Hello,

We are a young company writing navigation software for farm and survey machines. We need a tracked ground rover with a closed payload box to run it on, five a year. The first ones must be with growers this season, so we can't wait for tooling. Please aim at €18,000 each for parts and shop work. The maker is a general engineering shop with machining, printing, sheet, tube and welding work, and outside firms for castings, mouldings, rubber, gears, coatings and circuit boards.

The box carries 100 kg of instruments, in crates up to 450 x 400 x 100 mm. Their base plates take M6 screws at 50 mm pitch, in two rows 300 mm apart. They need 12 V at 5 A and a data line. Light kit gets tied on top.

It works on wet turf and farm tracks up to 35 °C, and must meet IP65. We need 1 m/s on the level, 30 degree slopes up and down with the full load, and four hours on a charge. Keep the mean ground pressure under 20 kPa and leave 100 mm under the belly. Our chargers are 48 V, and we want 2 kW of drive power.

For the van it may be 1,150 mm long, 950 wide and 700 high, and weigh 175 kg empty.

People walk beside it. It needs a stop button, and must also stop by itself if its computer fails: within 1 m from full speed on the level, with the power cut afterwards (stop category 1, IEC 60204-1). Two people must be able to push a dead one, and it must take a 2.5 kN tow.

The remote driver needs a view ahead over the load and one behind, and the satellite aerial needs open sky. We will change the electronics often, with ordinary hand tools.

Regards

## Design

**What a loaded 30 degree slope asks**

I plan on 145 kg empty, so 245 kg loaded, or 2,403 N. On 30 degrees gravity pulls back with 1,202 N. Rolling drag at a tenth of the normal load adds 208 N. On a sprocket pitch radius of 106 mm that is 1,410 x 0.106 / 2 = 75 Nm a side. Turning on the spot also scrubs the tracks sideways. At a grip of 0.7 that adds about 41 Nm a side on the level. Turning on the slope brings one side to about 110 Nm. For bumps I take 2 g.

Ground pressure sets the footprint. Two tracks 125 mm wide with 652 mm on the ground give 2,403 / (2 x 125 x 652) = 14.7 kPa.

**Keeping the nose from going over**

The front ground contact is at x = 166, measured rearward from the front of the box. The motors sit at the front, so the 19 kg battery goes low at the rear and the load's centre at x = 575. I estimate the loaded mass centre at x = 470, 341 mm up. It tips nose-down at atan(304 / 341) = 42 degrees. With the front roller 80 mm further back it would tip at atan(224 / 341) = 33, and three degrees over the slope is too little with people alongside.

Braking uses up part of that margin. At 1.5 m/s² on 30 degrees the ratio of forces along and across the slope is (4.9 + 1.5) / 8.5 = 0.75. It tips at 304 / 341 = 0.89; with the shorter track that would be 0.66, and an emergency stop would lift the tail. A power failure is harsher, as it closes both brakes at once: on ground that grips well they could reach (2 x 120 / 0.106 + 208) / 2,081 = 1.2. So with the nose more than 20 degrees down, the computer holds it to 0.2 m/s, from which the brakes need only 0.04 s, and the tail should lift a little at most and drop back. Ramps of 0.4 m/s² there give 0.62, which leaves room for kit on the lid.

The longer track costs an eighth more turning drag. Its path would also be 7 mm too long for the 58 links, so the rear idler stands 4 mm further forward, at x = 818. That leaves 60 mm of slack for putting a track on, of which the lugs need 53.

**Two motors across a narrow hull**

Each side gets a 1 kW, 48 V servo motor. With brake and encoder it is 202 mm long. Only 232 mm lies between the middle plane and the bearing housing, so a motor in line with the sprocket leaves 30 mm for its reducer. Each motor therefore lies lengthwise on a 30:1 right-angle hypoid gearbox. That gives 3.2 x 30 x 0.9 = 86 Nm at 100 rpm, or 1.1 m/s. The gearbox allows 130 Nm at peak.

The sprocket overhangs. If a knock puts 4.8 kN on it, the outer bearing sees 4.8 x 108.5 / 52 = 10 kN. That is too much for a 6205 ball bearing, so an NJ 205 roller bearing with 27 kN static rating sits there and the 6205 inboard. The gearbox only turns the 25 mm C45 shaft. An aluminium bridge ties both gearboxes together, so the hull walls don't bend, and a shim takes up the welded tub's tolerance.

**Tracks without tooling**

A moulded track of our own would need a tool, so the wheels are drawn round a stock endless rubber track, 58 links of 37 mm. Sprung rollers would ride better. At 1 m/s I choose fixed axles, four a side, which are cheaper and leave fewer joints for mud to get into.

Rollers, top wheels and the sprockets' rings and rims are turned and milled from acetal. Forty rollers a year don't pay for a mould. Acetal grows with heat, so tolerance rings hold the bearings. The sprocket's pockets open into the windows of its rims, where mud can leave.

A screw moves the top wheel 25 mm down or 40 mm up for tension. The rear idler also slides 25 mm forward, so that the lugs pass the wheel flanges when a track goes on.

**One rim under two gaskets**

A bolted box of panels would be easy to make, but its gaskets would cross joints, and there they leak. So the frame is a welded tub of 2 mm S235. The wall round the front hatch runs on as the top rim in one piece, and both the hatch and box gaskets lie on it. Red outer panels are bedded in sealant and come off after a knock. Box, lid and hatch are 2 mm aluminium, at a third of steel's weight, because people lift them.

The hull is closed, so heat leaves through its walls (about 10 W/K) and an exchanger in the rear wall (8 W/K). At an estimated mean loss of 220 W the air inside rises 220 / 18 = 12 K.

**Putting 100 kg on tubes, not on sheet**

Two drilled rails take the crates. Their screws pass through the box floor into nuts on two 25 mm brace tubes. The load's centre lies 25 mm behind the rear brace, so without help from the floor that brace takes 981 x 400 / 375 = 1,046 N from each rail in a 2 g bump. The moment is 1,046 N x 118 mm = 123 Nm. Over about 690 mm³ at the nut hole that is 179 MPa, against 235. Fatigue at the welded nut isn't worked out yet. Behind that brace the rails lean on the box floor, which its folded rear wall stiffens.

**What five a year asks of the shapes**

Nearly everything is laser-cut and bent, sawn from stock bar and tube, or turned. Folds share one inside radius per thickness. Threads in sheet are weld, clinch or rivet nuts, or pressed-in studs and standoffs. The track plates are flat S355, with no bends.

**Stopping, and moving a dead one**

A two-channel safety relay watches the stop button and the computer's heartbeat. The driver brakes at 1.5 m/s². After 1 s the contactor drops and the brakes close. Each brake holds 4 x 30 = 120 Nm at the sprocket, against 64 needed on the slope. A hand lever behind the hatch opens both by cable without power.

**Leads, assembly and service**

Twelve units and the stop board sit on one plate on rubber mounts. Most leads to the rear wall run through clips along the hull sides. The mast's three leads make a free bow at its pivot.

The tub is welded and coated first. Then come the inner track plates, drives and bridge, battery, electronics, panels, wheels, tracks, outer plates, hatch, box, lid and mast. For service, ten box screws and four rail screws free the box, its plug is pulled through the hatch, and the electronics plate lifts out once its leads and four mount screws are undone.

**Check against the brief**

- Payload: met for one crate of 450 x 400 x 100 mm, with 120 mm free above the rails and holes to the given pattern. The 680 mm rails don't take two that size; the buyer must say if one is enough. The rails' rear ends need a load test with 100 kg.
- 12 V, 5 A and data: met, by a socket in the box floor.
- Kit on top: four lashing eyes; their load is to be tested.
- Speed on the level: met, 1.1 m/s for the 1 asked.
- 30 degrees: torque met for short climbs, 75 Nm against 86 rated; turning there draws on the peak. Servo motors are commonly rated in air up to 40 °C and the hull's reaches 47, so their heat on long climbs has still to be worked out. Grip on wet turf is to be tested. The tipping margin is 12 degrees, less with kit on the lid, and steep descents are slow; an emergency stop and a power failure on one are to be tested.
- Four hours: 2,880 Wh allows a mean of 720 W; to be tested. Steady climbing at full speed would empty it in about an hour and a half.
- IP65 and 35 °C: to be tested. Long runs at full power would heat the hull far more than 12 K. So a temperature sensor on the battery makes the computer lower the speed from 50 °C, and at 55 °C halt the rover on its brakes to cool, as lithium-ion cells commonly bear 60 °C in use. The test must confirm both limits. Torque stays, or it would roll back; long climbs on hot days get slower, with rests.
- Ground pressure: met, 14.7 kPa against 20.
- Belly: met, 118 mm under the drain plugs, where 100 is asked.
- 48 V and 2 kW: met by a 48 V battery and two 1 kW motors. The buyer must give the chargers' end voltage and current, to match the battery and its 20 A socket.
- Size: met, 1,041 x 848 x 614 mm with the mast folded, within 1,150 x 950 x 700.
- Mass: met at the estimated 145 kg of 175 allowed; to be weighed.
- Stop: 0.40 m of braking plus 0.11 m if a lost heartbeat acts within 0.1 s, 0.51 m in all for a limit of 1 m, so met by calculation; the power cut follows after 1 s.
- Pushing by two people: to be tested, as the gearboxes turn with the tracks.
- Tow: to be tested. The lug sees only 2,500 N / 162 mm² = 15 MPa, but the pull also bends the sheet and bar behind it, which must be calculated before the test.
- Views and sky: met by a rear camera and a folding mast that stands 235 mm above the lid, as long as the kit on top stays lower.
- Electronics changes: met, with hex keys.
- First units this season: no piece needs a mould or die, but it isn't shown until suppliers give delivery times.
- €18,000: not costed; quotes are needed before release. The stock track, fixed axles, sheet work and turned wheels serve it.

One more weak spot is the low posts between the track plates. In a 2 g bump one track pushes up with 2,403 N, 74 mm outside the inner plate, which is 178 Nm. Three posts would take 59 Nm each, and a joint opens at 65, so each side has four, with 44 Nm each if they share it evenly. A bump under one roller loads the nearest posts more: if two took it all, each would see 89 Nm and open. So the spread must be worked out, and the posts or their bolts enlarged if it leaves any above 65. Then a fully loaded run over bumps must show whether the joints stay shut.

design.py (build123d, millimetres) builds the pieces and their assembly, and ends with product, the parts list, where each made piece names the folder of its shop programs. Its other words: bodies: what moves as one, the first standing still; joins: how the copies of a body hold; joints: a tree, each at 0 in the pose drawn; stops: copies that meet at the end of a range; couples: gears, screws, belts and cables; followers: pushed along until they touch; rolls: how it runs on the floor; cables: drawn only; order: each copy with the way it comes from, and how far; show: about six seconds of the product at work; along: threaded on before the wire is fixed; carries: the load of its use; yearly: how many are made in a year; spec: the ratings, loads, sizes and flows of such a product; drives: what moves each axis; tools: tool points with their payload. Part 1 of 4:

FILE: design.py
"""Tracked ground rover with payload box.

x runs rearward from the front wall of the box, z up from the ground; the left side is -y.
A size named ..._OUT is a distance from the middle plane, the same on both sides.
"""

import math
from functools import cache

from build123d import *


# Threads and their holes
PITCH = {3: 0.5, 4: 0.7, 5: 0.8, 6: 1, 8: 1.25, 10: 1.5, 12: 1.75}
CORE = {4: 3.3, 5: 4.2, 6: 5, 8: 6.8, 10: 8.5, 12: 10.2}
CLEAR = {3: 3.4, 4: 4.5, 5: 5.5, 6: 6.6, 8: 9, 10: 11, 12: 13}
CLINCH_HOLE = {3: 4.2, 4: 5.4, 5: 6.4, 6: 8.7}
WELD_NUT_HOLE, WELD_NUT_H = 10.5, 6.5  # DIN 929 M8
RIVET_HOLE, RIVET_NUT_HOLE = 4.3, 9.3  # 4.1 and 9.1 once they are coated
LEAD_IN, BORE_BREAK = 0.5, 0.3

# Sheet; every fold has an inside radius of one thickness and every corner a seam
SHEET, SHELF_T, PLATE_T, INNER_T, BAR_T = 2, 3, 4, 5, 8
BEND = 2 * SHEET
SEAM = 0.3
EDGE_BREAK = 0.3  # on the cut edges that a hand meets, where the piece is too large or thin to tumble
PIN_D, PIN_PRESS, PIN_SLIP = 8, 7.98, 8.03  # ISO 2338 dowels and their reamed holes

# Hull
HALF = 280
NOSE_X, NOSE_Z, SLOPE = -90, 331, 47
REAR_X, SILL_Z, HULL_TOP = 850, 241, 438
FLANGE_W = 28
TAIL_X, TAIL_Z, TAIL_TOP_X = 854, 330, 764
CORNER_Z, CORNER_X, CORNER_LOW_Z = 287, -16, 256
NOSE_BOLTS = [(11, 411), (-31, 366), (-68, 316)]
CORNER_BOLT = (-70, 251)
TAIL_BOLTS = [(768, 409), (806, 366), (834, 322), (834, 256)]
WING_BOLTS = [(831, 417), (831, 381)]
SKID_BOLTS = [(810, 220), (810, 180)]
SKID_X, SKID_Z = (790, 844), 166
FRONT_BOLT_OUT, FRONT_BOLT_Z = 264, 310
PANEL_SCREWS, CORNER_SCREW, CHIN_SCREW = [(-38, 316), (-25, 306)], (-74, 272), (-70, 226)
BRACE_X, BRACE_BOLT_Z = (175, 550), (416, 332)
BRACE_BOLTS = [(x, z) for x in BRACE_X for z in BRACE_BOLT_Z]
PIN_HOLES, PIN_HOLE = [*[(x + dx, 404) for x in BRACE_X for dx in (-5, 5)], (734, 417), (743, 417)], 2.5
REAR_SCREWS_Y, REAR_SCREWS_Z = (-240, -80, 80, 240), (251, 425)
REAR_SCREWS = [(y, z) for z in REAR_SCREWS_Z for y in REAR_SCREWS_Y]

# Welded frame: a closed tub, on which every panel and gasket lies with a flat lap
FRAME_OUT = HALF - 2 * SHEET
PAN_HALF = FRAME_OUT + 1
CHIN_X, CHIN_Z, CHIN = NOSE_X + SHEET, 212, 45
FLOOR_Z, DRAINS = 125, [(520, 0), (822, 200)]
REAR_WINDOW_HALF, REAR_WINDOW_Z = 253, (262, 414)
FRAME_WINDOWS, FRAME_WINDOW_Z = [(40, 145), (205, 352), (373, 520), (580, 745)], (298, 406)
CROSS_X, CROSS_TUBE, CROSS_WALL = (260, 585, 745), 30, 1.5
CROSS_PLATE, CROSS_BOLT_X = (88, 34), 33
CROSS_Z = FLOOR_Z + SHEET + CROSS_PLATE[1] / 2
CROSS_BOLTS = [(x + dx, CROSS_Z) for x in CROSS_X for dx in (-CROSS_BOLT_X, CROSS_BOLT_X)]
TUBE_LENGTH = 2 * (FRAME_OUT - BAR_T)
BRACE_TUBE, BRACE_WALL, BRACE_PLATE_W = 25, 1.5, 32
NOSE_WINDOW_HALF, NOSE_WINDOW_Z, NOSE_WINDOW_V = 226, 286, 98

# Hatch; v runs up the slope from the nose, w stands out from it
DOOR_PROUD, DOOR_HALF, DOOR_WING_HALF, DOOR_TOP_V = 3, 250, 264, 133
HATCH_W, HATCH_HALF, HATCH_SEAM, HATCH_TOP_V, HATCH_LIP = 15, 274, 261, 141, 14.5
HATCH_SCREWS = [(y, v) for y in (-254, 254) for v in (42, 122)]
COVER_SCREWS = [(-52, 122), (52, 122)]
COVER, COVER_V, COVER_T = (122, 76), 100, 1
BREATHER_V = 80
HATCH_LATCH_OUT, TOGGLE_V, TOGGLE_PIVOT = 197, 95, (8, 9)
TOGGLE_CRANK, PAST_CENTRE, LOOP_W, LOOP_D = 10, 6, 26, 3  # the loop's pin lies so many degrees past the dead centre
CATCH_V, CATCH_POST, CATCH_LIP = 122, 5, 4
TOGGLE_RIVETS, CATCH_RIVETS = [(u, v) for u in (-13, 13) for v in (-11, 9)], [(-10.5, 16), (10.5, 16)]
HINGE_OUT, HINGE_X, HINGE_Z = 195, -94, 234
HINGE_SCREWS, HINGE_FOOT_SCREWS = [(u, z) for u in (-22, 22) for z in (249, 264)], [(-20, 222), (20, 222)]
HANDLE_Z, HANDLE_SCREW_OUT, HANDLE_PLATE_HALF, HANDLE_PLATE_Z = 299, 78, 106, (243, 330)
BACKING_RIVET_OUT, BACKING_RIVETS_Z = 112, (304, 317)
TOW_D, TOW_W, TOW_T, TOW_BOLTS_Y = 18, 28, 6, (-70, -34, 34, 70)
TOW_PIN, TOW_LUG_T, TOW_EYE = (-104, 197), 12, 10.5

# Box and lid
GASKET_GAP, LID_GASKET_GAP, GASKET_W = 2, 4, 12
BOX_SCREWS_X, BOX_SCREW_OUT, BOX_SCREW_HOLE, BOX_TAB = (70, 290, 510, 730), 250, 7.5, (28, 42)
BOX_REAR_SCREW = (820, 120)
BOX_Z, BOX_H, BOX_SILL, BOX_RETURN, BOX_RIM = HULL_TOP + GASKET_GAP, 94, 23, 18, 19
BOX_TOP = BOX_Z + BOX_H
LID_Z, LID_LIP_Z, LID_TOP, LID_X = BOX_TOP + GASKET_GAP, 550, 580, -1
LID_SIDE_ANGLE, LID_FRONT_ANGLE = 40, 48
LID_ANGLE, LID_LEAD_IN = (20, 12), (12, 30)  # sealing leg and guide leg; length and angle of its lip
DECK_X, DECK_HALF, DECK_T = (68, 846), 228, 1
LID_HANDLE_X, LID_HANDLE_SPAN = 438, 84
EYE_X, EYE_OUT, EYE_SCREW = (137, 790), 208, 20
LATCH_X, LATCH_Z = (128, 722), BOX_TOP + 1
LATCH_SCREW_U, LATCH_SCREW_Z, KEEPER_SCREW_V = 8.5, -18, 12  # the keeper is cranked to the chamfer
LATCH_PIVOT, LATCH_BAR, LATCH_BAR_D, LATCH_T = (5, -5), (8, 9), 4, 12.5  # the bar lies 12 degrees past the dead centre
PAYLOAD_X = 575  # the load's centre: a little behind the middle of the tracks' ground contact it stays put on 30 degrees
RAIL_OUT, RAIL, RAIL_X, RAIL_PITCH, RAIL_SINK = 150, (30, 10), (160, 840), 50, 18
RAIL_HOLES = [PAYLOAD_X + k * RAIL_PITCH for k in range(-5, 6)]
PAYLOAD_SOCKET = (100, 210)

# Track and wheels
TRACK_OUT, TRACK_W, BELT, CORD = 357, 125, 12, 6
TREAD_H, TREAD_ROWS = 14, 38
LUG_H, LUG_W, LUGS = 15, 30, 58
SPROCKET, SPROCKET_R = (42, 205), 100
POCKETS = 18
ROLLER_R = 52
ROLLER_Z = TREAD_H + BELT + ROLLER_R
ROLLERS = [(x, ROLLER_Z) for x in (166, 384, 601, 818)]  # the front one stands well forward, against tipping over the nose
TOP_WHEEL, TOP_R = (505, 243), 82  # here the cord's path is the track's 58 x 37
IDLER_SLOT = 25  # the rear idler slides so far forward while a track is put on
WHEEL_W, GROOVE_W, GROOVE_DEPTH = 90, 34, 24
ROLLER_DISH, TOP_DISH, RIM_DISH = (84, 4), (140, 16), (176, 20)
SPOKES, TOP_WINDOW, RIM_WINDOW, SPOKE_W, WINDOW_R = 6, (30, 53), (56, 87), 12, 8.5
WHEEL_BEARING, DRIVE_BEARING = (20, 47, 14), (25, 52, 15)  # 6204-2RS; 6205-2RS and NJ 205
SEAT_OVER, SEAT_UNDER = 0.01, 0.02  # k5 on the drive shafts, g6 on the standing axles
WHEEL_SEAT, WHEEL_FLOAT, WHEEL_BORE = 48.9, 0.3, 41  # seat for a tolerance ring; room for the acetal to grow
ROLLER_SPAN, TOP_SPAN = WHEEL_W - 2 * ROLLER_DISH[1], WHEEL_W - 2 * TOP_DISH[1]
AXLE_D, AXLE_PILOT, AXLE_TAP, SLEEVE = 28, 16, 22, (26, 20.5)
CUP_D, CUP_SPIGOT, CUP_RECESS, CUP_FLANGE, CUP_PILOT = 33, 32.4, (28, 8), (40, 8), 6

# Track plates
INNER_OUT, OUTER_OUT = HALF - SHEET, 416
INNER_FACE = INNER_OUT + INNER_T
PLATE_GAP = OUTER_OUT - INNER_FACE
PLATE_TOP, PLATE_BOTTOM = 285, 37
PLATE_NOSE, PLATE_NOSE_R, PLATE_TAIL_R, PLATE_PEAK_X, PLATE_HEEL_X = (52, 210), 75, 44, 515, 148
INNER_STEP = (560, 590)
INNER_WINDOWS = [((105, 215), (162, 248)), ((345, 440), (135, 250)), ((572, 772), (170, 226))]
CHEVRON_X, CHEVRON_Z, CHEVRON_FIRST, CHEVRON_PITCH, CHEVRON = 311, 213, 28, 37, (15, 21, 72)
EDGE_SCREWS_X, EDGE_Z, EDGE_BAR = (67, 178, 261, 432), 265, (20, 8)
EDGE_BAR_X = (EDGE_SCREWS_X[0] - 12, EDGE_SCREWS_X[-1] + 12)
WEB_SCREWS_Z, WEB, WEB_Z = (247, 212, 177), (90, 12), 209
LOW_SPACERS, SPACER_D, SPACER_TAP = [(275, ROLLER_Z), (492, ROLLER_Z), (700, ROLLER_Z), (642, 148)], 16, 16
LOW_SPACER_D, LOW_SPACER_ENDS = 26, ((10, 27), (6, SPACER_TAP))  # each stands on the inner plate as a post, on an M10 bolt
TOP_SPACERS = [(x, EDGE_Z) for x in EDGE_SCREWS_X[1:3]]
WEB_SCREWS = [(CHEVRON_X, z) for z in WEB_SCREWS_Z]
SPARE_HOLES, TOP_BOLT_HOLE = [(245, 146), (355, 146)], (503, 237)

# Tensioner, about the top wheel's axis with a new track just tight
TENSION, TENSION_SPARE = 25, 40  # down, it frees 13 of the track's length; up, it takes in 26
GUIDE_W, GUIDE_T, GUIDE_Z, GUIDE_R, GUIDE_WALL = 110, 25, (-87, 38), 6, 12
GUIDE_BOLTS, GUIDE_TAP = [(u, z) for u in (-46, 46) for z in (-72, 26)], 16
JACK_SEAT, JACK_NUT_ROOM = GUIDE_Z[1] - GUIDE_WALL, 9
NUT_HALF, NUT_Z, NUT_T, NUT_PLAY = 20, (-52, 18), 16, 0.2
NUT_LUG = (38, JACK_SEAT - JACK_NUT_ROOM - TENSION_SPARE)
NUT_R, NUT_CORNER_R, NUT_POCKET_R = 5, 3.5, 4.5
TOP_PILOT, TOP_CAP = (18, 2), 8
JACK_U, JACK_LENGTH, JACK_THREAD, JACK_PLAY = 27, 100, 14, 0.7

# Drive
RATIO, HYPOID_OFFSET, GEARBOX_HALF, GEARBOX_LENGTH = 30, 20, 44, 118
GEARBOX_SPIGOT, GEARBOX_PCD, MOTOR_PCD = 70, 85, 90  # KM050 side face; frame 80 servo flange
HOUSING_OUT, HOUSING_D, HOUSING_NOSE, HOUSING_END, HOUSING_PCD, HOUSING_TAP = 232, 106, 68, 318, 90, 16
HOUSING_SINK, GEARBOX_TAP = (14, 11), 14
DOWEL_PCD, DOWEL_ANGLES, DOWEL_LENGTH, DOWEL_SUNK = 92, (24, 156), 20, 12
DOWEL_SLOT = 2  # the rear dowel's slot runs along the line of the two: it bears the torque and leaves their distance free
DRIVE_BEARINGS_OUT, CIRCLIP, SEAL = (241, 293), (55, 2), (32, 47, 7)  # DIN 472 52 x 2; DIN 3760 A
CIRCLIP_PLAY = 0.15
ROLLER_RACE, ROLLER_RIB = 31.5, (34.7, 3)  # NJ 205: the inner ring's raceway, and its one rib
SHAFT_OUT, SHAFT_COLLAR, SHAFT_TAP = (150, 385), 31, 24
KEY, KEY_DEPTH, KEYWAY_TO, KEYS_OUT = (8, 7, 50), 4, 15.8, (188, 353)  # DIN 6885 A 8 x 7 x 50
HUB_OUT, HUB_FLANGE, HUB_D, HUB_LENGTH, HUB_PCD, HUB_BOLTS = 322, (100, 10), 44, 64, 80, 6
POCKET_R, POCKET_ROOT, POCKET_AT, POCKET_FLARE = 6, 76, 85, 19  # under the lugs, mud leaves through the windows of the rims
RING_HOLE = (20, 54)
END_WASHER, BUSH_D, BUSH_HOLE = (40, 5), 16, 16.5
GEARBOX_OUT = HOUSING_OUT - GEARBOX_HALF
BRIDGE_TUBE, BRIDGE_WALL, BRIDGE_FLANGE, BRIDGE_RING, BRIDGE_SHIM = 50, 3, 9, 3, 1
BRIDGE_OUT = GEARBOX_OUT - GEARBOX_HALF - BRIDGE_RING - BRIDGE_SHIM
BRIDGE_LENGTH = 2 * (BRIDGE_OUT - BRIDGE_FLANGE)
MOTOR_X, MOTOR_Z = SPROCKET[0] + GEARBOX_LENGTH, SPROCKET[1] + HYPOID_OFFSET

# Hand release of the brakes
BRAKE_ARM_AT, BRAKE_ARM_TURN, BRAKE_ARM, BRAKE_ARM_SWING, BRAKE_ANCHOR_X = (158, 45), 25, 55, 15, (130, 134)
RELEASE_PIVOT, RELEASE_HORN, RELEASE_SWING, RELEASE_CABLE_OUT, RELEASE_WALL = (-12, 25), 13, 70, 12, 22
RELEASE_SCREWS, BOWDEN_D = [(10, -36), (10, 36)], 5

# Battery and electronics
BATTERY, BATTERY_X = (230, 330, 200), 685
TEMPERATURE_AT = (600, 150)  # the sensor on top of the battery
TRAY_Z, TRAY_HALF, TRAY_LIP = FLOOR_Z + SHEET + CROSS_TUBE, 200, 30
STRAP_X, STRAP_W, STRAP_BOLT_OUT, STRAP_GAP = (640, 712), 28, 184, 2
BATTERY_HANDLE_X, BATTERY_HANDLE_OUT, BATTERY_HANDLE = sum(STRAP_X) / 2 - BATTERY_X, 90, (120, 40)
BRACKET_X, BRACKET_Z, BRACKET, MOUNT_OUT, MOUNT_H = (220, 503), 282, (36, 70, 30), 218, 15
SHELF_X, SHELF_HALF, SHELF_Z = (195, 530), 232, BRACKET_Z + MOUNT_H  # it lifts out between the braces and the rim's tabs
SHELF_WINDOWS = [((375, 470), (-216, -182)), ((392, 478), (100, 136))]
UNIT_Z, EAR_T = SHELF_Z + SHELF_T, 3
FAN, FAN_BORE, FAN_PITCH = (80, 25), 76, 71.5
UNITS = {  # place on the electronics plate, screw holes
    "Motor driver": ((285, 0), [(u, v) for u in (-50, 50) for v in (-102, 102)]),
    "Contactor": ((405, -125), [(0, -38), (0, 38)]),
    "Main fuse": ((490, -130), [(0, -55), (0, 55)]),
    "Fuse block": ((445, -40), [(-47, 0), (47, 0)]),
    "Brake converter": ((325, -168), [(0, -39), (0, 39)]),
    "Logic converter": ((245, -168), [(0, -39), (0, 39)]),
    "Safety relay": ((514, 79), [(0, -63), (0, 63)]),
    "Fan": ((403, 34), [(u * FAN_PITCH / 2, v * FAN_PITCH / 2) for u in (-1, 1) for v in (-1, 1)]),
    "Computer": ((295, 165), [(u, v) for u in (-67, 67) for v in (-30, 30)]),
    "Position receiver": ((411, 190), [(-32, 0), (32, 0)]),
    "Radio": ((472, 34), [(0, -32), (0, 32)]),
    "Inertial sensor": ((475, 193), [(0, -25), (0, 25)]),
}
BOARD_AT, BOARD, BOARD_T, BOARD_STANDOFF = (435, 118), (130, 70), 1.6, 12
BOARD_HOLES = [(u * (BOARD[0] / 2 - 5), v * (BOARD[1] / 2 - 5)) for u in (-1, 0, 1) for v in (-1, 1)]
BOARD_PLUGS = {"supply": (-36, -27), "left brake": (-22, -27), "right brake": (-11, -27), "driver": (18, -27), "coil": (42, -27),
               "heartbeat": (-30, 27), "lever": (12, 27), "button": (31, 27), "reset": (47, 27), "relay": (56, 0),
               "cooler": (-55, -6), "fan": (-55, 8)}
RESISTOR, RESISTOR_X, RESISTOR_STUD_OUT = (60, 300, 30), 420, 160
PANEL_HOLE, GLAND_HOLE = 22.5, 12.5  # IEC 60947-5-1 22 mm cut-out; M12 gland
REAR_UNITS = {"Stop button": (222, 378), "Reset button": (222, 303), "Isolator": (-225, 382), "Camera": (-220, 335), "Charge socket": (-220, 286)}
GLANDS = [(146, 345), (159, 321), (172, 345)]
COOLER_AT, COOLER_FLANGE, COOLER_HOLE, COOLER_DEPTH = (-20, 338), (300, 140), (266, 106), (-32, 48)
COOLER_SCREWS = [(u, v) for u in (-141, 0, 141) for v in (-61, 61)]
PANEL_SEAL, PANEL_SEAL_FREE = 0.8, 1  # flat rubber rings under the units that pass a wall
CLIP_X, CLIP_Z, CLIP_REACH = (573, 755), REAR_UNITS["Isolator"][1], 70

# Mast: raised, it carries both aerials and the front camera 235 above the lid; it stands folded behind the box
MAST_PIVOT, MAST_TUBE, MAST_WALL, MAST_Z, MAST_WASHER = (230, 475), 25, 2, (-25, 336), (24, 2)
FOOT_SCREWS_Y, FOOT_SCREW_Z, MAST_PIN_LENGTH = (146, 176), 385, 20
HEAD_Y, HEAD_REACH, HEAD_LEG, HEAD_SCREWS, MAST_TIES = (-52, 90), 34, 56, (18, 44), (105, 180)
HEAD_UNITS = {"Front camera": -32, "Position aerial": 32, "Radio aerial": 76}

UP, DOWN, FORWARD, BACK = (0, 0, 1), (0, 0, -1), (-1, 0, 0), (1, 0, 0)
PLUGS = {  # where a lead leaves its unit, which way, and the plug's diameter
    "Battery": {"plus": ((-109, -102, 209), FORWARD, 13), "minus": ((-109, -8, 209), FORWARD, 13), "charge": ((100, -125, 212), UP, 14)},
    "Motor driver": {"plus": ((50, -60, 52), UP, 13), "minus": ((50, -8, 52), UP, 13), "return": ((50, -32, 52), UP, 9),
                     "can": ((50, 70, 52), UP, 10), "left motor": ((-80, -72, 20), FORWARD, 18), "right motor": ((-80, 72, 20), FORWARD, 18),
                     "left encoder": ((-80, -36, 20), FORWARD, 12), "right encoder": ((-80, 36, 20), FORWARD, 12),
                     "resistor": ((-80, 0, 20), FORWARD, 12), "safety": ((50, 35, 52), UP, 12)},
    "Brake resistor": {"lead": ((-38, 0, 15), FORWARD, 12)},
    "Safety relay": {"harness": ((0, -40, 93), UP, 14)},
    "Fan": {"lead": ((0, 39, 30), UP, 6)},
    "Cooler": {"lead": ((124, 30, -18), BACK, 9)},
    "Release base": {"switch": ((-12, 30, 33), UP, 8)},
    "Contactor": {"in": ((0, -15, 68), UP, 13), "tap": ((16, -6, 68), UP, 9), "out": ((-8, 14, 68), UP, 13), "coil": ((12, 17, 68), UP, 8)},
    "Main fuse": {"in": ((0, 28, 38), UP, 13), "out": ((0, -28, 38), UP, 13)},
    "Fuse block": {"plus": ((22, -12, 40), UP, 9), "minus": ((-28, 16, 40), UP, 9), "brake": ((-28, -16, 40), UP, 9),
                   "logic": ((-8, -2, 40), UP, 9)},
    "Brake converter": {"in": ((14, 18, 40), UP, 9), "out": ((-16, 18, 40), UP, 9)},
    "Logic converter": {"in": ((20, 18, 40), UP, 9), "out": ((0, 18, 40), UP, 9), "payload": ((-20, 18, 40), UP, 9)},
    "Computer": {"supply": ((-45, -38, 58), UP, 9), "can": ((25, -38, 58), UP, 9), "heartbeat": ((48, -38, 58), UP, 8),
                 "inertial": ((48, -22, 58), UP, 8), "position": ((48, -4, 58), UP, 8), "radio": ((48, 20, 58), UP, 8),
                 "front camera": ((48, 38, 58), UP, 9), "camera": ((25, 38, 58), UP, 9), "payload": ((-45, 30, 58), UP, 9),
                 "temperature": ((25, 0, 58), UP, 8)},
    "Position receiver": {"data": ((-15, 8, 26), UP, 8), "aerial": ((15, 8, 26), UP, 7)},
    "Radio": {"data": ((0, -15, 26), UP, 8), "aerial": ((0, 15, 26), UP, 7)},
    "Inertial sensor": {"data": ((0, -8, 28), UP, 8)},
    "Temperature sensor": {"data": ((0, 0, 22), UP, 8)},
    "Motor stator": {"power": ((105, 58, 0), (0, 1, 0), 20)},
    "Motor brake": {"coil": ((152, 52, 0), (0, 1, 0), 12)},
    "Motor encoder": {"data": ((188, 46, 0), (0, 1, 0), 14)},
    "Isolator": {"in": ((10, 0, -44), DOWN, 13), "out": ((-10, 0, -44), DOWN, 13)},
    "Stop button": {"loop": ((0, 0, -48), DOWN, 10)},
    "Reset button": {"loop": ((0, 0, -32), DOWN, 10)},
    "Charge socket": {"lead": ((0, 0, -30), DOWN, 12)},
    "Payload socket": {"lead": ((0, 0, -30), DOWN, 12)},
    "Camera": {"data": ((0, 0, -22), DOWN, 10)},
    "Front camera": {"lead": ((0, 0, -18), DOWN, 8)},
    "Radio aerial": {"lead": ((0, 0, -18), DOWN, 7)},
    "Position aerial": {"lead": ((0, 0, -18), DOWN, 7)},
}

BASE = (Align.CENTER, Align.CENTER, Align.MIN)
HANGING = (Align.CENTER, Align.CENTER, Align.MAX)


# ---------------------------------------------------------------- features


def sin(angle):
    return math.sin(math.radians(angle))


def cos(angle):
    return math.cos(math.radians(angle))


def tan(angle):
    return math.tan(math.radians(angle))


def slope(v, w=0):
    """(x, z) of a point v up the nose's slope and w out from it."""
    return NOSE_X + v * cos(SLOPE) - w * sin(SLOPE), NOSE_Z + v * sin(SLOPE) + w * cos(SLOPE)


def knee_v(w):
    """Where the slope meets the upright front, for a skin that stands w out from both."""
    return -w * tan((90 - SLOPE) / 2)


def slope_top_v(w, z):
    return (z - NOSE_Z - w * cos(SLOPE)) / sin(SLOPE)


def chin(d, w=0):
    """(x, z) of a point d down the sloped chin of the floor pan and w out from it."""
    return CHIN_X + d * cos(CHIN) - w * sin(CHIN), CHIN_Z - d * sin(CHIN) - w * cos(CHIN)


def circle_of(diameter, count, start=0, centre=(0, 0)):
    turns = [start + 360 * k / count for k in range(count)]
    return [(centre[0] + diameter / 2 * cos(a), centre[1] + diameter / 2 * sin(a)) for a in turns]


def setback(angle, t=SHEET):
    """From the sharp outside corner of a bend to the start of its radius."""
    return 2 * t * tan(angle / 2)


def outline(*points, mode=Mode.ADD):
    """A polygon in the open sketch; a third number rounds that corner."""
    with BuildSketch() as shape:
        with BuildLine():
            Polyline(*[p[:2] for p in points], close=True)
        make_face()
        for x, y, radius in (p for p in points if len(p) == 3):
            fillet(shape.vertices().sort_by_distance((x, y, 0))[0], radius)
    face = shape.face()
    add(face if face.normal_at().Z > 0 else -face, mode=mode)


def mirrored(*points):
    """A whole outline from its half on the right of the y axis."""
    return [*points, *[(-x, *rest) for x, *rest in reversed(points)]]


def rectangle(xs, ys, radius=0, mode=Mode.ADD):
    with Locations((sum(xs) / 2, sum(ys) / 2)):
        size = abs(xs[1] - xs[0]), abs(ys[1] - ys[0])
        RectangleRounded(*size, radius, mode=mode) if radius else Rectangle(*size, mode=mode)


def holes(diameter, points):
    with Locations(*points):
        Circle(diameter / 2, mode=Mode.SUBTRACT)


def fold(plane, a, b, angle, t=SHEET):
    """Bends the sheet on plane along its edge a to b, which has the metal on its right.
    Gives the flange's plane: its origin is the middle of the sharp corner, y runs away from the bend."""
    a, b = (plane.from_local_coords((*p, 0)) for p in (a, b))
    edge = Plane((a + b) / 2, x_dir=b - a, z_dir=plane.z_dir)
    way = math.copysign(1, angle)
    axis = Axis(edge.origin + edge.z_dir * (2 * t if angle > 0 else -t), edge.x_dir * way)
    with BuildSketch(Plane(edge.origin + edge.z_dir * t / 2, x_dir=edge.x_dir, z_dir=edge.y_dir)) as section:
        Rectangle((b - a).length, t)
    revolve(section.sketch, axis, abs(angle))
    arm, out, normal = (v.rotate(axis, abs(angle)) for v in (edge.origin - axis.position, edge.y_dir, edge.z_dir))
    return Plane(axis.position + arm - out * setback(abs(angle), t), x_dir=edge.x_dir, z_dir=normal)


def flange(plane, a, b, angle, length, t=SHEET, pierced=()):
    """A plain flange, length over the outside of its bend; pierced lists (diameter, points)."""
    leaf, half = fold(plane, a, b, angle, t), math.dist(a, b) / 2
    with BuildSketch(leaf) as shape:
        rectangle((-half, half), (setback(abs(angle), t), length))
        for diameter, points in pierced:
            holes(diameter, points)
    extrude(shape.sketch, amount=t, dir=leaf.z_dir)
    return leaf


def break_edges(sheet, t, size):
    """Chamfers the outline and the windows of a sheet piece on both faces; screw holes and bend reliefs stay square."""
    cuts = [face for face in sheet.faces() if any(abs(edge.length - t) < 1e-4 for edge in face.edges().filter_by(GeomType.LINE))]
    rims = {edge for face in cuts for edge in face.edges()}
    outlines = [wire for face in sheet.faces() if face not in cuts for wire in face.wires() if wire.length > 100]
    if size:
        chamfer([edge for wire in outlines for edge in wire.edges() if edge in rims and edge.length > 10], size)


def turned(*points, mode=Mode.ADD):
    """A body of revolution about z from (radius, z); a third number chamfers that corner."""
    with BuildSketch() as section:
        outline(*[p[:2] for p in points])
        for r, z, size in (p for p in points if len(p) == 3):
            chamfer(section.vertices().sort_by_distance((r, z, 0))[0], size)
    revolve(Plane.XZ * section.sketch, Axis.Z, mode=mode)


def drill_depth(size, depth):
    return depth + math.ceil(3 * PITCH[size])


@cache
def blind_thread(size, depth):
    """The room of a tapped blind hole below z = 0."""
    core, deep = CORE[size] / 2, drill_depth(size, depth)
    with BuildPart() as room:
        turned((0, 0), (size / 2, 0), (size / 2, -depth), (core, -depth), (core, -deep), (0, -deep - core / tan(59)))
    return room.part


def tapped(size, depth, points, way=UP):
    """Blind tapped holes that open toward way."""
    with Locations(*[Plane(p, z_dir=way) for p in points]):
        add(blind_thread(size, depth), mode=Mode.SUBTRACT)


def rod(diameter, start, end, mode=Mode.ADD):
    start, end = Vector(start), Vector(end)
    with Locations(Plane(start, z_dir=end - start)):
        Cylinder(diameter / 2, (end - start).length, align=BASE, mode=mode)


def block(xs, ys, zs, radius=0, mode=Mode.ADD):
    with BuildSketch(Plane.XY.offset(min(zs))) as shape:
        rectangle(xs, ys, radius)
    extrude(shape.sketch, amount=max(zs) - min(zs), mode=mode)


def plugs(unit):
    for tip, way, diameter in PLUGS[unit].values():
        rod(diameter, Vector(tip) - Vector(way) * 20, tip)


# ---------------------------------------------------------------- welded frame

CHIN_LENGTH = (CHIN_Z - FLOOR_Z) / sin(CHIN)
PAN_REAR_X = REAR_X - SHEET
TOP_OPENING = HALF - FLANGE_W
HOUSING_BOLTS = circle_of(HOUSING_PCD, 4, 45, SPROCKET)
GUIDE_HOLES = [(TOP_WHEEL[0] + u, TOP_WHEEL[1] + z) for u, z in GUIDE_BOLTS]
NUT_BOLTS = [*NOSE_BOLTS, CORNER_BOLT, *TAIL_BOLTS, *WING_BOLTS, *SKID_BOLTS]
BRACE_TOP = BOX_Z - WELD_NUT_H
BOX_SCREWS = [(x, s * y) for s in (-1, 1) for x, y in (*[(x, BOX_SCREW_OUT) for x in BOX_SCREWS_X], BOX_REAR_SCREW)]
DOWELS = [(DOWEL_PCD / 2 * cos(angle), DOWEL_PCD / 2 * sin(angle)) for angle in DOWEL_ANGLES]
DOWEL_HOLES = [(SPROCKET[0] + u, SPROCKET[1] + z) for u, z in DOWELS]
REAR_DOWEL, FRONT_DOWEL = DOWEL_HOLES
RESISTOR_STUDS = [(RESISTOR_X, s * RESISTOR_STUD_OUT) for s in (-1, 1)]
FOOT_SCREWS = [(y, z) for z in (FOOT_SCREW_Z, REAR_SCREWS_Z[1]) for y in FOOT_SCREWS_Y]


def track_frame_holes():
    """The holes that the frame side and the inner track plate have in common."""
    holes(HOUSING_NOSE + 0.4, [SPROCKET])
    holes(CLEAR[8], CROSS_BOLTS + HOUSING_BOLTS + GUIDE_HOLES)
    holes(CLEAR[6], TOP_SPACERS + WEB_SCREWS)


@cache
def make_floor_pan(edge=EDGE_BREAK):
    front, rear = chin(CHIN_LENGTH)[0] + setback(CHIN), PAN_REAR_X - BEND
    hinges = [(s * HINGE_OUT + u, z - CHIN_Z) for s in (-1, 1) for u, z in HINGE_FOOT_SCREWS]
    with BuildPart() as pan:
        with BuildSketch():
            rectangle((front, rear), (-PAN_HALF, PAN_HALF))
            holes(GLAND_HOLE, DRAINS)
            holes(5, RESISTOR_STUDS)
        extrude(amount=SHEET)
        with BuildSketch(fold(Plane.XY, (rear, PAN_HALF), (rear, -PAN_HALF), 90)):
            outline(*mirrored((PAN_HALF, BEND), (PAN_HALF, TAIL_Z - FLOOR_Z), (FRAME_OUT + SEAM, TAIL_Z + 10 - FLOOR_Z),
                              (FRAME_OUT + SEAM, HULL_TOP - SHEET - FLOOR_Z)))
            rectangle((-REAR_WINDOW_HALF, REAR_WINDOW_HALF), [z - FLOOR_Z for z in REAR_WINDOW_Z], 10, Mode.SUBTRACT)
            holes(CLINCH_HOLE[6], [(-y, z - FLOOR_Z) for y, z in REAR_SCREWS + FOOT_SCREWS[2:]])
        extrude(amount=SHEET)
        top = CHIN_LENGTH - setback(90 - CHIN)
        leaf = flange(Plane.XY, (front, -PAN_HALF), (front, PAN_HALF), CHIN, top,
                      pierced=[(CLEAR[8], [(y, CHIN_LENGTH - TOW_D) for y in TOW_BOLTS_Y])])
        flange(leaf, (-PAN_HALF, top), (PAN_HALF, top), 90 - CHIN, SILL_Z - CHIN_Z, pierced=[(CLINCH_HOLE[4], hinges)])
        break_edges(pan, SHEET, edge)
    return pan.part


def slope_plane(w):
    """The slope, w out from it, as seen by a sheet that stands upright at the nose, as far out."""
    x, z = slope(0, w)
    return Plane((0, z, x - NOSE_X + w), x_dir=(1, 0, 0), z_dir=(0, -cos(SLOPE), sin(SLOPE)))


def top_opening(start):
    """Half the opening in the hull's top, as (y, x - start), with a tab for each box screw."""
    (wide, reach), rear = BOX_TAB, REAR_X - FLANGE_W - start
    tab = [(-wide / 2 - 8, 0), (-wide / 2, reach - FLANGE_W, 8), (wide / 2, reach - FLANGE_W, 8), (wide / 2 + 8, 0)]
    return [(TOP_OPENING, FLANGE_W, 6), *[(TOP_OPENING - d, x + u - start, *rest) for x in BOX_SCREWS_X for u, d, *rest in tab],
            (TOP_OPENING, rear, 6), *[(BOX_REAR_SCREW[1] - u, rear - d, *rest) for u, d, *rest in tab]]


@cache
def make_nose_frame():
    """The wall round the hatch opening; it runs on as the hull's top rim, so that neither gasket crosses a joint."""
    w, back, inner = -SHEET, setback(90 - SLOPE), NOSE_WINDOW_HALF
    knee, foot, crest = slope(knee_v(w), w)[1] - back, knee_v(w) + back, slope_top_v(w, HULL_TOP)
    top, start, half = crest - setback(SLOPE), slope(crest, w)[0], FRAME_OUT + SEAM
    with BuildPart() as frame:
        with BuildSketch():
            outline(*mirrored((half, SILL_Z), (half, knee), (inner, knee), (inner, NOSE_WINDOW_Z, 10)))
            holes(WELD_NUT_HOLE, [(s * FRONT_BOLT_OUT, FRONT_BOLT_Z) for s in (-1, 1)])
        extrude(amount=SHEET)
        fold(Plane.XY, (-half, knee), (-inner, knee), 90 - SLOPE)
        fold(Plane.XY, (inner, knee), (half, knee), 90 - SLOPE)
        with BuildSketch(slope_plane(w)):
            outline(*mirrored((inner, NOSE_WINDOW_V, 10), (inner, foot), (half, foot), (half, top)))
            holes(RIVET_HOLE, [(s * HATCH_LATCH_OUT + u, CATCH_V + v) for s in (-1, 1) for u, v in CATCH_RIVETS])
        extrude(amount=SHEET)
        with BuildSketch(fold(slope_plane(w), (-half, top), (half, top), SLOPE)):
            outline(*mirrored((half, setback(SLOPE)), (PAN_HALF, setback(SLOPE) + BEND), (PAN_HALF, PAN_REAR_X - SHEET / 2 - start)))
            outline(*mirrored(*top_opening(start)), mode=Mode.SUBTRACT)
            holes(RIVET_NUT_HOLE, [(y, x - start) for x, y in BOX_SCREWS])
        extrude(amount=SHEET)
    return frame.part


@cache
def make_frame_side(edge=EDGE_BREAK):
    top, floor, rear, corner = HULL_TOP - SHEET, FLOOR_Z + SHEET, PAN_REAR_X - SHEET, SHEET + SEAM
    with BuildPart() as side:
        with BuildSketch():
            outline((*chin(SHEET * tan((90 - CHIN) / 2), -SHEET), corner), (*chin(CHIN_LENGTH - SHEET * tan(CHIN / 2), -SHEET), corner),
                    (rear, floor, corner), (rear, top), (slope(slope_top_v(-BEND, top), -BEND)[0], top, corner),
                    (*slope(knee_v(-BEND), -BEND), corner))
            for xs in FRAME_WINDOWS:
                rectangle(xs, FRAME_WINDOW_Z, 15, Mode.SUBTRACT)
            track_frame_holes()
            holes(WELD_NUT_HOLE, NUT_BOLTS)
            holes(CLEAR[8], BRACE_BOLTS + DOWEL_HOLES)
            holes(CLEAR[10], LOW_SPACERS[3:])
            holes(CLINCH_HOLE[4], [*PANEL_SCREWS, CORNER_SCREW, CHIN_SCREW])
        extrude(amount=SHEET)
        break_edges(side, SHEET, edge)
    return side.part


def square_tube(size, wall, length=TUBE_LENGTH):
    with BuildSketch(Plane.XZ) as section:
        RectangleRounded(size, size, 2 * wall)
        RectangleRounded(size - 2 * wall, size - 2 * wall, wall, mode=Mode.SUBTRACT)
    extrude(section.sketch, amount=length / 2, both=True)


@cache
def make_cross_tube():
    with BuildPart() as tube:
        square_tube(CROSS_TUBE, CROSS_WALL)
    return tube.part


@cache
def make_cross_plate():
    with BuildPart() as plate:
        with BuildSketch():
            RectangleRounded(*CROSS_PLATE, 4)
            holes(8, [(-CROSS_BOLT_X, 0), (CROSS_BOLT_X, 0)])
        extrude(amount=BAR_T)
    return plate.part


@cache
def make_brace_tube():
    with BuildPart() as tube:
        square_tube(BRACE_TUBE, BRACE_WALL)
        for y in (-RAIL_OUT, RAIL_OUT):
            rod(WELD_NUT_HOLE, (0, y, 0), (0, y, BRACE_TUBE), Mode.SUBTRACT)
    return tube.part


@cache
def make_brace_plate():
    with BuildPart() as plate:
        with BuildSketch():
            rectangle((-BRACE_PLATE_W / 2, BRACE_PLATE_W / 2), (min(BRACE_BOLT_Z) - 14, HULL_TOP - SHEET - 0.5), 4)
            holes(8, [(0, z) for z in BRACE_BOLT_Z])
        extrude(amount=BAR_T)
    return plate.part


def tow_bar(length, hole, thickness):
    with BuildSketch() as bar:
        RectangleRounded(length, TOW_W, 4)
        holes(hole, [(y, 0) for y in TOW_BOLTS_Y])
    extrude(bar.sketch, amount=thickness)


@cache
def make_tow_backing():
    """Runs behind the chin from one frame side to the other."""
    with BuildPart() as bar:
        tow_bar(2 * FRAME_OUT, 8, BAR_T)
    return bar.part


@cache
def make_tow_plate():
    with BuildPart() as bar:
        tow_bar(2 * max(TOW_BOLTS_Y) + TOW_W, CLEAR[8], TOW_T)
    return bar.part


@cache
def make_tow_lug():
    root = [Vector(chin(TOW_D + d, TOW_T)) - Vector(TOW_PIN) for d in (-11, 11)]
    with BuildPart() as lug:
        with BuildSketch():
            with BuildLine():
                eye = CenterArc((0, 0), 12, 75, 180)
                Polyline(eye @ 1, root[1], root[0], eye @ 0)
            make_face()
            holes(TOW_EYE, [(0, 0)])
        extrude(amount=TOW_LUG_T)
    return lug.part


@cache
def make_battery_tray():
    half = BATTERY[0] / 2 + 1 - SHEET
    with BuildPart() as tray:
        with BuildSketch():
            Rectangle(2 * half, 2 * TRAY_HALF)
            rectangle((-80, 40), (-150, 150), 15, Mode.SUBTRACT)
            holes(WELD_NUT_HOLE, [(x - BATTERY_X, s * STRAP_BOLT_OUT) for x in STRAP_X for s in (-1, 1)])
        extrude(amount=SHEET)
        for s in (-1, 1):
            flange(Plane.XY, (s * half, s * TRAY_HALF), (s * half, -s * TRAY_HALF), 90, TRAY_LIP)
    return tray.part


@cache
def make_battery_strap():
    half, leg, w = BATTERY[1] / 2 + STRAP_GAP - SHEET, BATTERY[2] + STRAP_GAP - SHEET, STRAP_W / 2
    foot = half + SHEET
    with BuildPart() as strap:
        with BuildSketch():
            Rectangle(STRAP_W, 2 * half)
        extrude(amount=SHEET)
        for s in (-1, 1):
            leaf = flange(Plane.XY, (-s * w, s * half), (s * w, s * half), 90, leg)
            flange(leaf, (-w, leg), (w, leg), -90, TRAY_HALF - foot, pierced=[(CLEAR[8], [(0, STRAP_BOLT_OUT - foot)])])
    return strap.part


@cache
def make_strap_pad():
    """Lines the strap; drawn at its free thickness, it is squeezed by a third."""
    half, free = BATTERY[1] / 2 + STRAP_GAP, 1.5 * STRAP_GAP
    with BuildPart() as pad:
        with BuildSketch(Plane.YZ):
            outline(*mirrored((half, SHEET, SHEET), (half, 60), (half - free, 60), (half - free, SHEET + free)))
        extrude(amount=12.5, both=True)
    return pad.part


@cache
def make_plate_bracket():
    width, reach, leg = BRACKET
    with BuildPart() as bracket:
        with BuildSketch():
            outline((-width / 2, 2 * SHELF_T), (width / 2, 2 * SHELF_T), (width / 2, reach, 6), (-width / 2, reach, 6))
            holes(CLINCH_HOLE[6], [(0, FRAME_OUT - MOUNT_OUT)])
        extrude(amount=SHELF_T)
        flange(Plane.XY, (width / 2, 2 * SHELF_T), (-width / 2, 2 * SHELF_T), 90, leg, SHELF_T)
    return bracket.part


# ---------------------------------------------------------------- hull panels


def tail_x(z):
    """The slanted seam between the side panel and the wing of the rear panel."""
    return TAIL_TOP_X + (TAIL_X - TAIL_TOP_X) * (HULL_TOP - z) / (HULL_TOP - TAIL_Z)


@cache
def make_right_side_panel(edge=EDGE_BREAK):
    front, low, high = NOSE_X + BEND, knee_v(-BEND), slope_top_v(0, HULL_TOP)
    knee, crest = slope(low, -BEND), slope(slope_top_v(-BEND, HULL_TOP), -BEND)
    with BuildPart() as panel:
        with BuildSketch():
            outline((front, CORNER_Z), (CORNER_X, CORNER_LOW_Z, 2), (CORNER_X, PLATE_TOP, 5), (INNER_STEP[0] + 1, PLATE_TOP, 8),
                    (INNER_STEP[1] + 1, SILL_Z, 5), (TAIL_X, SILL_Z, 8), (TAIL_X, TAIL_Z, 5), (TAIL_TOP_X, HULL_TOP), crest, knee)
            holes(CLEAR[8], NOSE_BOLTS + TAIL_BOLTS + BRACE_BOLTS)
            holes(CLEAR[4], PANEL_SCREWS)
            holes(PIN_HOLE, PIN_HOLES)
        extrude(amount=SHEET)
        middle = (CORNER_Z + knee[1] - SEAM) / 2
        flange(Plane.XY, (front, CORNER_Z), (front, knee[1] - SEAM), 90, FLANGE_W,
               pierced=[(CLEAR[8], [(FRONT_BOLT_Z - middle, HALF - FRONT_BOLT_OUT)])])
        flange(Plane.XY, slope(low + SEAM, -BEND), slope(high - SEAM, -BEND), 90, FLANGE_W)
        break_edges(panel, SHEET, edge)
    return panel.part


@cache
def make_left_side_panel(edge=EDGE_BREAK):
    with BuildPart() as panel:
        add(make_right_side_panel(edge))
        mirror(about=Plane.XY, mode=Mode.REPLACE)
    return panel.part


@cache
def make_right_nose_corner():
    front, top = NOSE_X + BEND, CORNER_Z - 1
    with BuildPart() as corner:
        with BuildSketch():
            outline((front, SILL_Z), (CORNER_X, SILL_Z, 2), (CORNER_X, CORNER_LOW_Z - 1, 2), (front, top))
            holes(CLEAR[8], [CORNER_BOLT])
            holes(CLEAR[4], [CORNER_SCREW])
        extrude(amount=SHEET)
        flange(Plane.XY, (front, SILL_Z), (front, top), 90, FLANGE_W)
    return corner.part


@cache
def make_left_nose_corner():
    with BuildPart() as corner:
        add(make_right_nose_corner())
        mirror(about=Plane.XY, mode=Mode.REPLACE)
    return corner.part


@cache
def make_rear_panel(edge=EDGE_BREAK):
    half, foot, gap = HALF - BEND, TAIL_Z + 15, 1.3
    middle, (y, z) = (HULL_TOP + foot) / 2, COOLER_AT
    with BuildPart() as panel:
        with BuildSketch():
            rectangle((-half, half), (SILL_Z, HULL_TOP))
            for diameter, points in ((CLEAR[6], REAR_SCREWS + FOOT_SCREWS[2:]), (CLINCH_HOLE[6], FOOT_SCREWS[:2]), (GLAND_HOLE, GLANDS),
                                     (PANEL_HOLE, REAR_UNITS.values()), (CLINCH_HOLE[5], [(y + u, z + v) for u, v in COOLER_SCREWS])):
                holes(diameter, [(-u, v) for u, v in points])
            with Locations((-y, z)):
                RectangleRounded(*COOLER_HOLE, 4, mode=Mode.SUBTRACT)
        extrude(amount=SHEET)
        for s in (-1, 1):
            wing = [(foot, BEND), (HULL_TOP, BEND), *[(z, REAR_X - tail_x(z) - gap) for z in (HULL_TOP, foot)]]
            with BuildSketch(fold(Plane.XY, *[(s * half, HULL_TOP), (s * half, foot)][::s], 90)):
                outline(*[(s * (middle - z), d) for z, d in wing])
                holes(CLEAR[8], [(s * (middle - z), REAR_X - x) for x, z in WING_BOLTS])
            extrude(amount=SHEET)
        break_edges(panel, SHEET, edge)
    return panel.part


@cache
def make_corner_plate():
    with BuildPart() as plate:
        with BuildSketch():
            rectangle(SKID_X, (SKID_Z, SILL_Z - 2), 2)
            holes(CLEAR[8], SKID_BOLTS)
        extrude(amount=PLATE_T)
    return plate.part


# ---------------------------------------------------------------- hatch

DOOR_X = NOSE_X - DOOR_PROUD
HATCH_FOOT = (HATCH_W * sin(SLOPE) - DOOR_PROUD) / cos(SLOPE) + setback(90 - SLOPE)
HANDLE_SCREWS = [(s * HANDLE_SCREW_OUT, HANDLE_Z) for s in (-1, 1)]
BACKING_RIVETS = [(s * BACKING_RIVET_OUT, z) for s in (-1, 1) for z in BACKING_RIVETS_Z]
# The toggle's loop, from the lever's pivot: its bar lies on the hatch behind the catch, its pin in the lever
LOOP_BAR = (CATCH_V + CATCH_POST + LOOP_D / 2 - TOGGLE_V - TOGGLE_PIVOT[0], LOOP_D / 2 - TOGGLE_PIVOT[1])
DEAD_CENTRE = math.degrees(math.atan2(-LOOP_BAR[1], LOOP_BAR[0]))
LOOP_PIN = (-TOGGLE_CRANK * cos(DEAD_CENTRE - PAST_CENTRE), TOGGLE_CRANK * sin(DEAD_CENTRE - PAST_CENTRE))


def catch_notches(top):
    for y in (-HATCH_LATCH_OUT, HATCH_LATCH_OUT):
        rectangle((y - 8, y + 8), (CATCH_V - 3, top + 5), 2, Mode.SUBTRACT)


def handle_holes():
    holes(CLEAR[6], HANDLE_SCREWS)
    holes(RIVET_HOLE, BACKING_RIVETS)

@cache
def make_front_panel(edge=EDGE_BREAK):
    """The door: its upright part shows, its sloped part lies under the hatch and closes on the gasket."""
    w, back = DOOR_PROUD, setback(90 - SLOPE)
    knee, foot = slope(knee_v(w), w)[1] - back, knee_v(w) + back
    with BuildPart() as panel:
        with BuildSketch():
            outline(*mirrored((DOOR_HALF, SILL_Z, 2), (DOOR_HALF, knee)))
            holes(CLINCH_HOLE[4], [(s * HINGE_OUT + u, z) for s in (-1, 1) for u, z in HINGE_SCREWS])
            handle_holes()
        extrude(amount=SHEET)
        fold(Plane.XY, (-DOOR_HALF, knee), (DOOR_HALF, knee), 90 - SLOPE)
        with BuildSketch(slope_plane(w)):
            outline(*mirrored((DOOR_HALF, foot), (DOOR_HALF, 16), (DOOR_WING_HALF, 30), (DOOR_WING_HALF, DOOR_TOP_V, 4)))
            holes(CLINCH_HOLE[6], HATCH_SCREWS + COVER_SCREWS)
            holes(GLAND_HOLE, [(0, BREATHER_V)])
            catch_notches(DOOR_TOP_V)
        extrude(amount=SHEET)
        break_edges(panel, SHEET, edge)
    return panel.part


@cache
def make_handle_backing():
    with BuildPart() as strip:
        with BuildSketch():
            rectangle((-BACKING_RIVET_OUT - 10, BACKING_RIVET_OUT + 10), (HANDLE_Z - 11, BACKING_RIVETS_Z[1] + 8), 4)
            handle_holes()
        extrude(amount=SHEET)
    return strip.part


@cache
def make_handle_plate(edge=EDGE_BREAK):
    with BuildPart() as plate:
        with BuildSketch():
            rectangle((-HANDLE_PLATE_HALF, HANDLE_PLATE_HALF), HANDLE_PLATE_Z, 2)
            holes(CLEAR[6], HANDLE_SCREWS)
        extrude(amount=COVER_T)
        break_edges(plate, COVER_T, edge)
    return plate.part


@cache
def make_hatch(edge=EDGE_BREAK):
    with BuildPart() as hatch:
        with BuildSketch():
            rectangle((-HATCH_SEAM, HATCH_SEAM), (HATCH_FOOT, HATCH_TOP_V))
            holes(CLEAR[6], HATCH_SCREWS + COVER_SCREWS)
            holes(RIVET_HOLE, [(s * HATCH_LATCH_OUT + u, TOGGLE_V + v) for s in (-1, 1) for u, v in TOGGLE_RIVETS])
            rectangle((-40, 40), (BREATHER_V - 12, BREATHER_V + 30), 6, Mode.SUBTRACT)
            catch_notches(HATCH_TOP_V)
        extrude(amount=SHEET)
        flange(Plane.XY, (HATCH_SEAM, HATCH_FOOT), (-HATCH_SEAM, HATCH_FOOT), 90 - SLOPE, HATCH_LIP)
        break_edges(hatch, SHEET, edge)
    return hatch.part


@cache
def make_right_hatch_cheek():
    """Closes the side of the hatch; it is welded on from behind, and the seam shows."""
    seam, half = HATCH_SEAM, HATCH_HALF - BEND
    start, end, depth = HATCH_FOOT + SEAM, HATCH_TOP_V - 4, HATCH_W - 2
    run = (end - start) / 2
    with BuildPart() as cheek:
        with BuildSketch():
            rectangle((seam, half), (HATCH_FOOT, HATCH_TOP_V))
        extrude(amount=SHEET)
        flange(Plane.XY, (half - SEAM, HATCH_FOOT), (seam, HATCH_FOOT), 90 - SLOPE, HATCH_LIP)
        with BuildSketch(fold(Plane.XY, (half, end), (half, start), 90)):
            outline((-run, BEND), (run, BEND), (run + (depth - BEND) * tan(SLOPE), depth), (-run, depth))
        extrude(amount=SHEET)
    return cheek.part


@cache
def make_left_hatch_cheek():
    with BuildPart() as cheek:
        add(make_right_hatch_cheek())
        mirror(about=Plane.YZ, mode=Mode.REPLACE)
    return cheek.part


@cache
def make_service_cover():
    with BuildPart() as cover:
        with BuildSketch():
            with Locations((0, COVER_V)):
                RectangleRounded(*COVER, 2)
            holes(CLEAR[6], COVER_SCREWS)
            holes(PIN_HOLE, [(s * (COVER[0] / 2 - 4), COVER_V - COVER[1] / 2 + 4) for s in (-1, 1)])
        extrude(amount=COVER_T)
    return cover.part


@cache
def make_hatch_gasket():
    """Drawn at its free thickness; the door squeezes it by a third."""
    w, free, inner, outer = -SHEET, 4.5, NOSE_WINDOW_HALF + 4, NOSE_WINDOW_HALF + 16
    low, high = NOSE_WINDOW_Z - 14, NOSE_WINDOW_V + 16
    with BuildPart() as gasket:
        with BuildSketch(Plane.XZ):
            outline((NOSE_X - w, low), (*slope(knee_v(w), w), BEND), slope(high, w), slope(high, w + free),
                    (*slope(knee_v(w + free), w + free), BEND + free), (NOSE_X - w - free, low))
        extrude(amount=outer, both=True)
        with BuildSketch(Plane.XZ):
            outline((NOSE_X + 10, low + 12), slope(high - 12, -10), slope(high - 12, 20), (NOSE_X - 20, NOSE_Z + 20), (NOSE_X - 20, low + 12))
        extrude(amount=inner, both=True, mode=Mode.SUBTRACT)
    return gasket.part


@cache
def make_hinge_leaf():
    """Friction hinge, about its pin along x; z points forward."""
    face, foot = HINGE_X - DOOR_X, SILL_Z + 1 - HINGE_Z
    with BuildPart() as leaf:
        with BuildSketch(Plane.XY.offset(face)):
            rectangle((-29, 29), (foot, foot + 29), 2.5)
            holes(CLEAR[4], [(u, z - HINGE_Z) for u, z in HINGE_SCREWS])
            with Locations((0, foot + 14.5)):
                SlotOverall(8, 3, rotation=90, mode=Mode.SUBTRACT)
        extrude(amount=4)
        block((-12, 12), (0, foot + 1), (face, face + 4))
        rod(9, (-12, 0, 0), (12, 0, 0))
        rod(4.1, (-12, 0, 0), (12, 0, 0), Mode.SUBTRACT)
    return leaf.part


@cache
def make_hinge_foot():
    """Its two noses stop the open leaf."""
    face, stop = HINGE_X - CHIN_X, DOOR_X - HINGE_X - 4
    with BuildPart() as foot:
        with BuildSketch(Plane.XY.offset(face)):
            rectangle((-26, 26), (-18, -5), 2.5)
            holes(CLEAR[4], [(u, z - HINGE_Z) for u, z in HINGE_FOOT_SCREWS])
        extrude(amount=4)
        for s in (-1, 1):
            rod(9, (s * 12.1, 0, 0), (s * 26, 0, 0))
            block((s * 12.1, s * 26), (-7, 0), (face, 0))
            block((s * 12.1, s * 26), (-7, stop), (0, 10))
        rod(4, (-13, 0, 0), (13, 0, 0))
    return foot.part


@cache
def make_toggle_base():
    v, w = TOGGLE_PIVOT
    with BuildPart() as base:
        with BuildSketch():
            outline(*mirrored((17.5, -15.5, 4), (17.5, -6.5, 2), (9, -4), (9, 2), (17.5, 4.5, 2), (17.5, 13.5, 4)))
            holes(RIVET_HOLE, TOGGLE_RIVETS)
        extrude(amount=1.5)
        for s in (-1, 1):
            block((s * 7.1, s * 8.6), (v - 3.5, v + 3.5), (0, w))
            rod(7, (s * 7.1, v, w), (s * 8.6, v, w))
        rod(3, (-8, v, w), (8, v, w))
    return base.part


@cache
def make_toggle_lever():
    """About its pivot along x; shut, the loop pulls its foot onto the base."""
    with BuildPart() as lever:
        with BuildSketch(Plane.XY.offset(-1.5)):
            outline(*mirrored((7, 0), (7, -17), (9, -20), (9, -30, 3)))
        extrude(amount=6)
        rod(7, (-7, 0, 0), (7, 0, 0))
        block((-5, 5), (-20, -16), (1.5 - TOGGLE_PIVOT[1], 0))
        for v, w in ((0, 0), LOOP_PIN):
            rod(LOOP_D + 0.1, (-7, v, w), (7, v, w), Mode.SUBTRACT)
    return lever.part


@cache
def make_toggle_loop():
    """About its pin along x."""
    span = Vector(0, *LOOP_BAR) - Vector(0, *LOOP_PIN)
    with BuildPart() as loop:
        with BuildSketch(Plane(span / 2, x_dir=BACK, z_dir=Vector(BACK).cross(span)), mode=Mode.PRIVATE) as course:
            RectangleRounded(LOOP_W, span.length, LOOP_D)
        with BuildSketch(Plane.YZ) as wire:
            Circle(LOOP_D / 2)
        sweep(wire.sketch, course.sketch.wire())
    return loop.part


@cache
def make_toggle_catch():
    """A hook: the loop's bar sits in the corner under its lip."""
    under = SHEET + HATCH_W + LOOP_D + 0.1
    with BuildPart() as catch:
        with BuildSketch():
            rectangle((-16, 16), (0, 21), 2)
            holes(RIVET_HOLE, CATCH_RIVETS)
        extrude(amount=2)
        with BuildSketch(Plane.YZ) as hook:
            outline((0, 0), (CATCH_POST, 0), (CATCH_POST, under), (CATCH_POST + CATCH_LIP, under, 0.8), (CATCH_POST + CATCH_LIP, under + 2.5, 1),
                    (0, under + 2.5, 2))
        extrude(hook.sketch, amount=6, both=True)
    return catch.part


@cache
def make_front_handle():
    with BuildPart() as handle:
        with BuildSketch(Plane.XZ):
            outline(*mirrored((90, 0), (90, 9, 2), (46, 43, 3)))
            outline(*mirrored((66, -1), (66, 10, 2), (41, 31, 3)), mode=Mode.SUBTRACT)
        extrude(amount=12, both=True)
        for s in (-1, 1):
            rod(6, (s * HANDLE_SCREW_OUT, 0, 0), (s * HANDLE_SCREW_OUT, 0, 11), Mode.SUBTRACT)
    return handle.part


@cache
def make_shackle():
    """About its pin along z; it hangs toward -y."""
    with BuildPart() as shackle:
        with BuildSketch(Plane.YZ):
            outline((0, -15), (0, 15), (-43, 15, 9), (-43, -15, 9))
            rectangle((-35, 10), (-7, 7), 4, Mode.SUBTRACT)
        extrude(amount=7, both=True)
        fillet(shackle.edges().filter_by(lambda e: abs(e.center().X) > 6.9 and e.center().Y < -1), 2.5)
        for s in (-1, 1):
            rod(20, (0, 0, s * 7), (0, 0, s * 15.5))
        rod(10, (0, 0, -16), (0, 0, 0), Mode.SUBTRACT)
        rod(10.2, (0, 0, 0), (0, 0, 16), Mode.SUBTRACT)
    return shackle.part


@cache
def make_shackle_pin():
    with BuildPart() as pin:
        turned((0, -35), (5, -35, 1), (5, 0), (7.5, 0), (7.5, 6, 2), (0, 6))
    return pin.part


# ---------------------------------------------------------------- box and lid

BOX_INNER = HALF - BOX_RETURN - 1
LID_RISE = LID_TOP - LID_LIP_Z
LID_TOP_HALF, LID_TOP_X = HALF - LID_RISE / tan(LID_SIDE_ANGLE), LID_X + LID_RISE / tan(LID_FRONT_ANGLE)
EYES = [(x, s * EYE_OUT) for s in (-1, 1) for x in EYE_X]
EYE_SCREWS = [(x + u, y) for x, y in EYES for u in (-EYE_SCREW, EYE_SCREW)]
LID_HANDLE_SCREWS = [(LID_HANDLE_X + s * LID_HANDLE_SPAN / 2, 0) for s in (-1, 1)]
LID_ANGLE_X = (LID_X + SHEET + LID_ANGLE[0], REAR_X - SHEET - LID_ANGLE[0])
LID_ANGLE_OUT, LID_ANGLE_Z = HALF - SHEET - LID_ANGLE[0], BOX_TOP + LID_GASKET_GAP + SHEET


@cache
def make_box_floor(edge=EDGE_BREAK):
    front, rear, half, wall = BEND, REAR_X - BEND, HALF - SHEET, BOX_H - BEND
    with BuildPart() as floor:
        with BuildSketch():
            outline((front, -BOX_INNER), (front + 2, -BOX_INNER), (front + 2, -half), (rear - 2, -half), (rear - 2, -BOX_INNER), (rear, -BOX_INNER),
                    (rear, BOX_INNER), (rear - 2, BOX_INNER), (rear - 2, half), (front + 2, half), (front + 2, BOX_INNER), (front, BOX_INNER))
            holes(CLEAR[8], [(x, s * RAIL_OUT) for x in BRACE_X for s in (-1, 1)])
            holes(BOX_SCREW_HOLE, BOX_SCREWS)
            holes(PANEL_HOLE, [PAYLOAD_SOCKET])
        extrude(amount=SHEET)
        flange(Plane.XY, (front, -BOX_INNER), (front, BOX_INNER), 90, BOX_SILL)
        leaf = flange(Plane.XY, (rear, BOX_INNER), (rear, -BOX_INNER), 90, wall)
        flange(leaf, (-BOX_INNER, wall), (BOX_INNER, wall), 90, BOX_RIM)
        break_edges(floor, SHEET, edge)
    return floor.part


@cache
def make_box_side(edge=EDGE_BREAK):
    half, top = REAR_X / 2 - BEND, BOX_H - BEND
    screws = [(x - REAR_X / 2 + s * LATCH_SCREW_U, LATCH_Z + LATCH_SCREW_Z - BOX_Z) for x in LATCH_X for s in (-1, 1)]
    with BuildPart() as side:
        with BuildSketch():
            rectangle((-half, half), (0, top))
            holes(CLINCH_HOLE[4], screws)
        extrude(amount=SHEET)
        flange(Plane.XY, (-half, 0), (-half, top - SEAM), 90, BOX_RETURN)
        flange(Plane.XY, (half, top - SEAM), (half, 0), 90, BOX_RETURN)
        flange(Plane.XY, (SEAM - half, top), (half - SEAM, top), 90, BOX_RIM)
        break_edges(side, SHEET, edge)
    return side.part
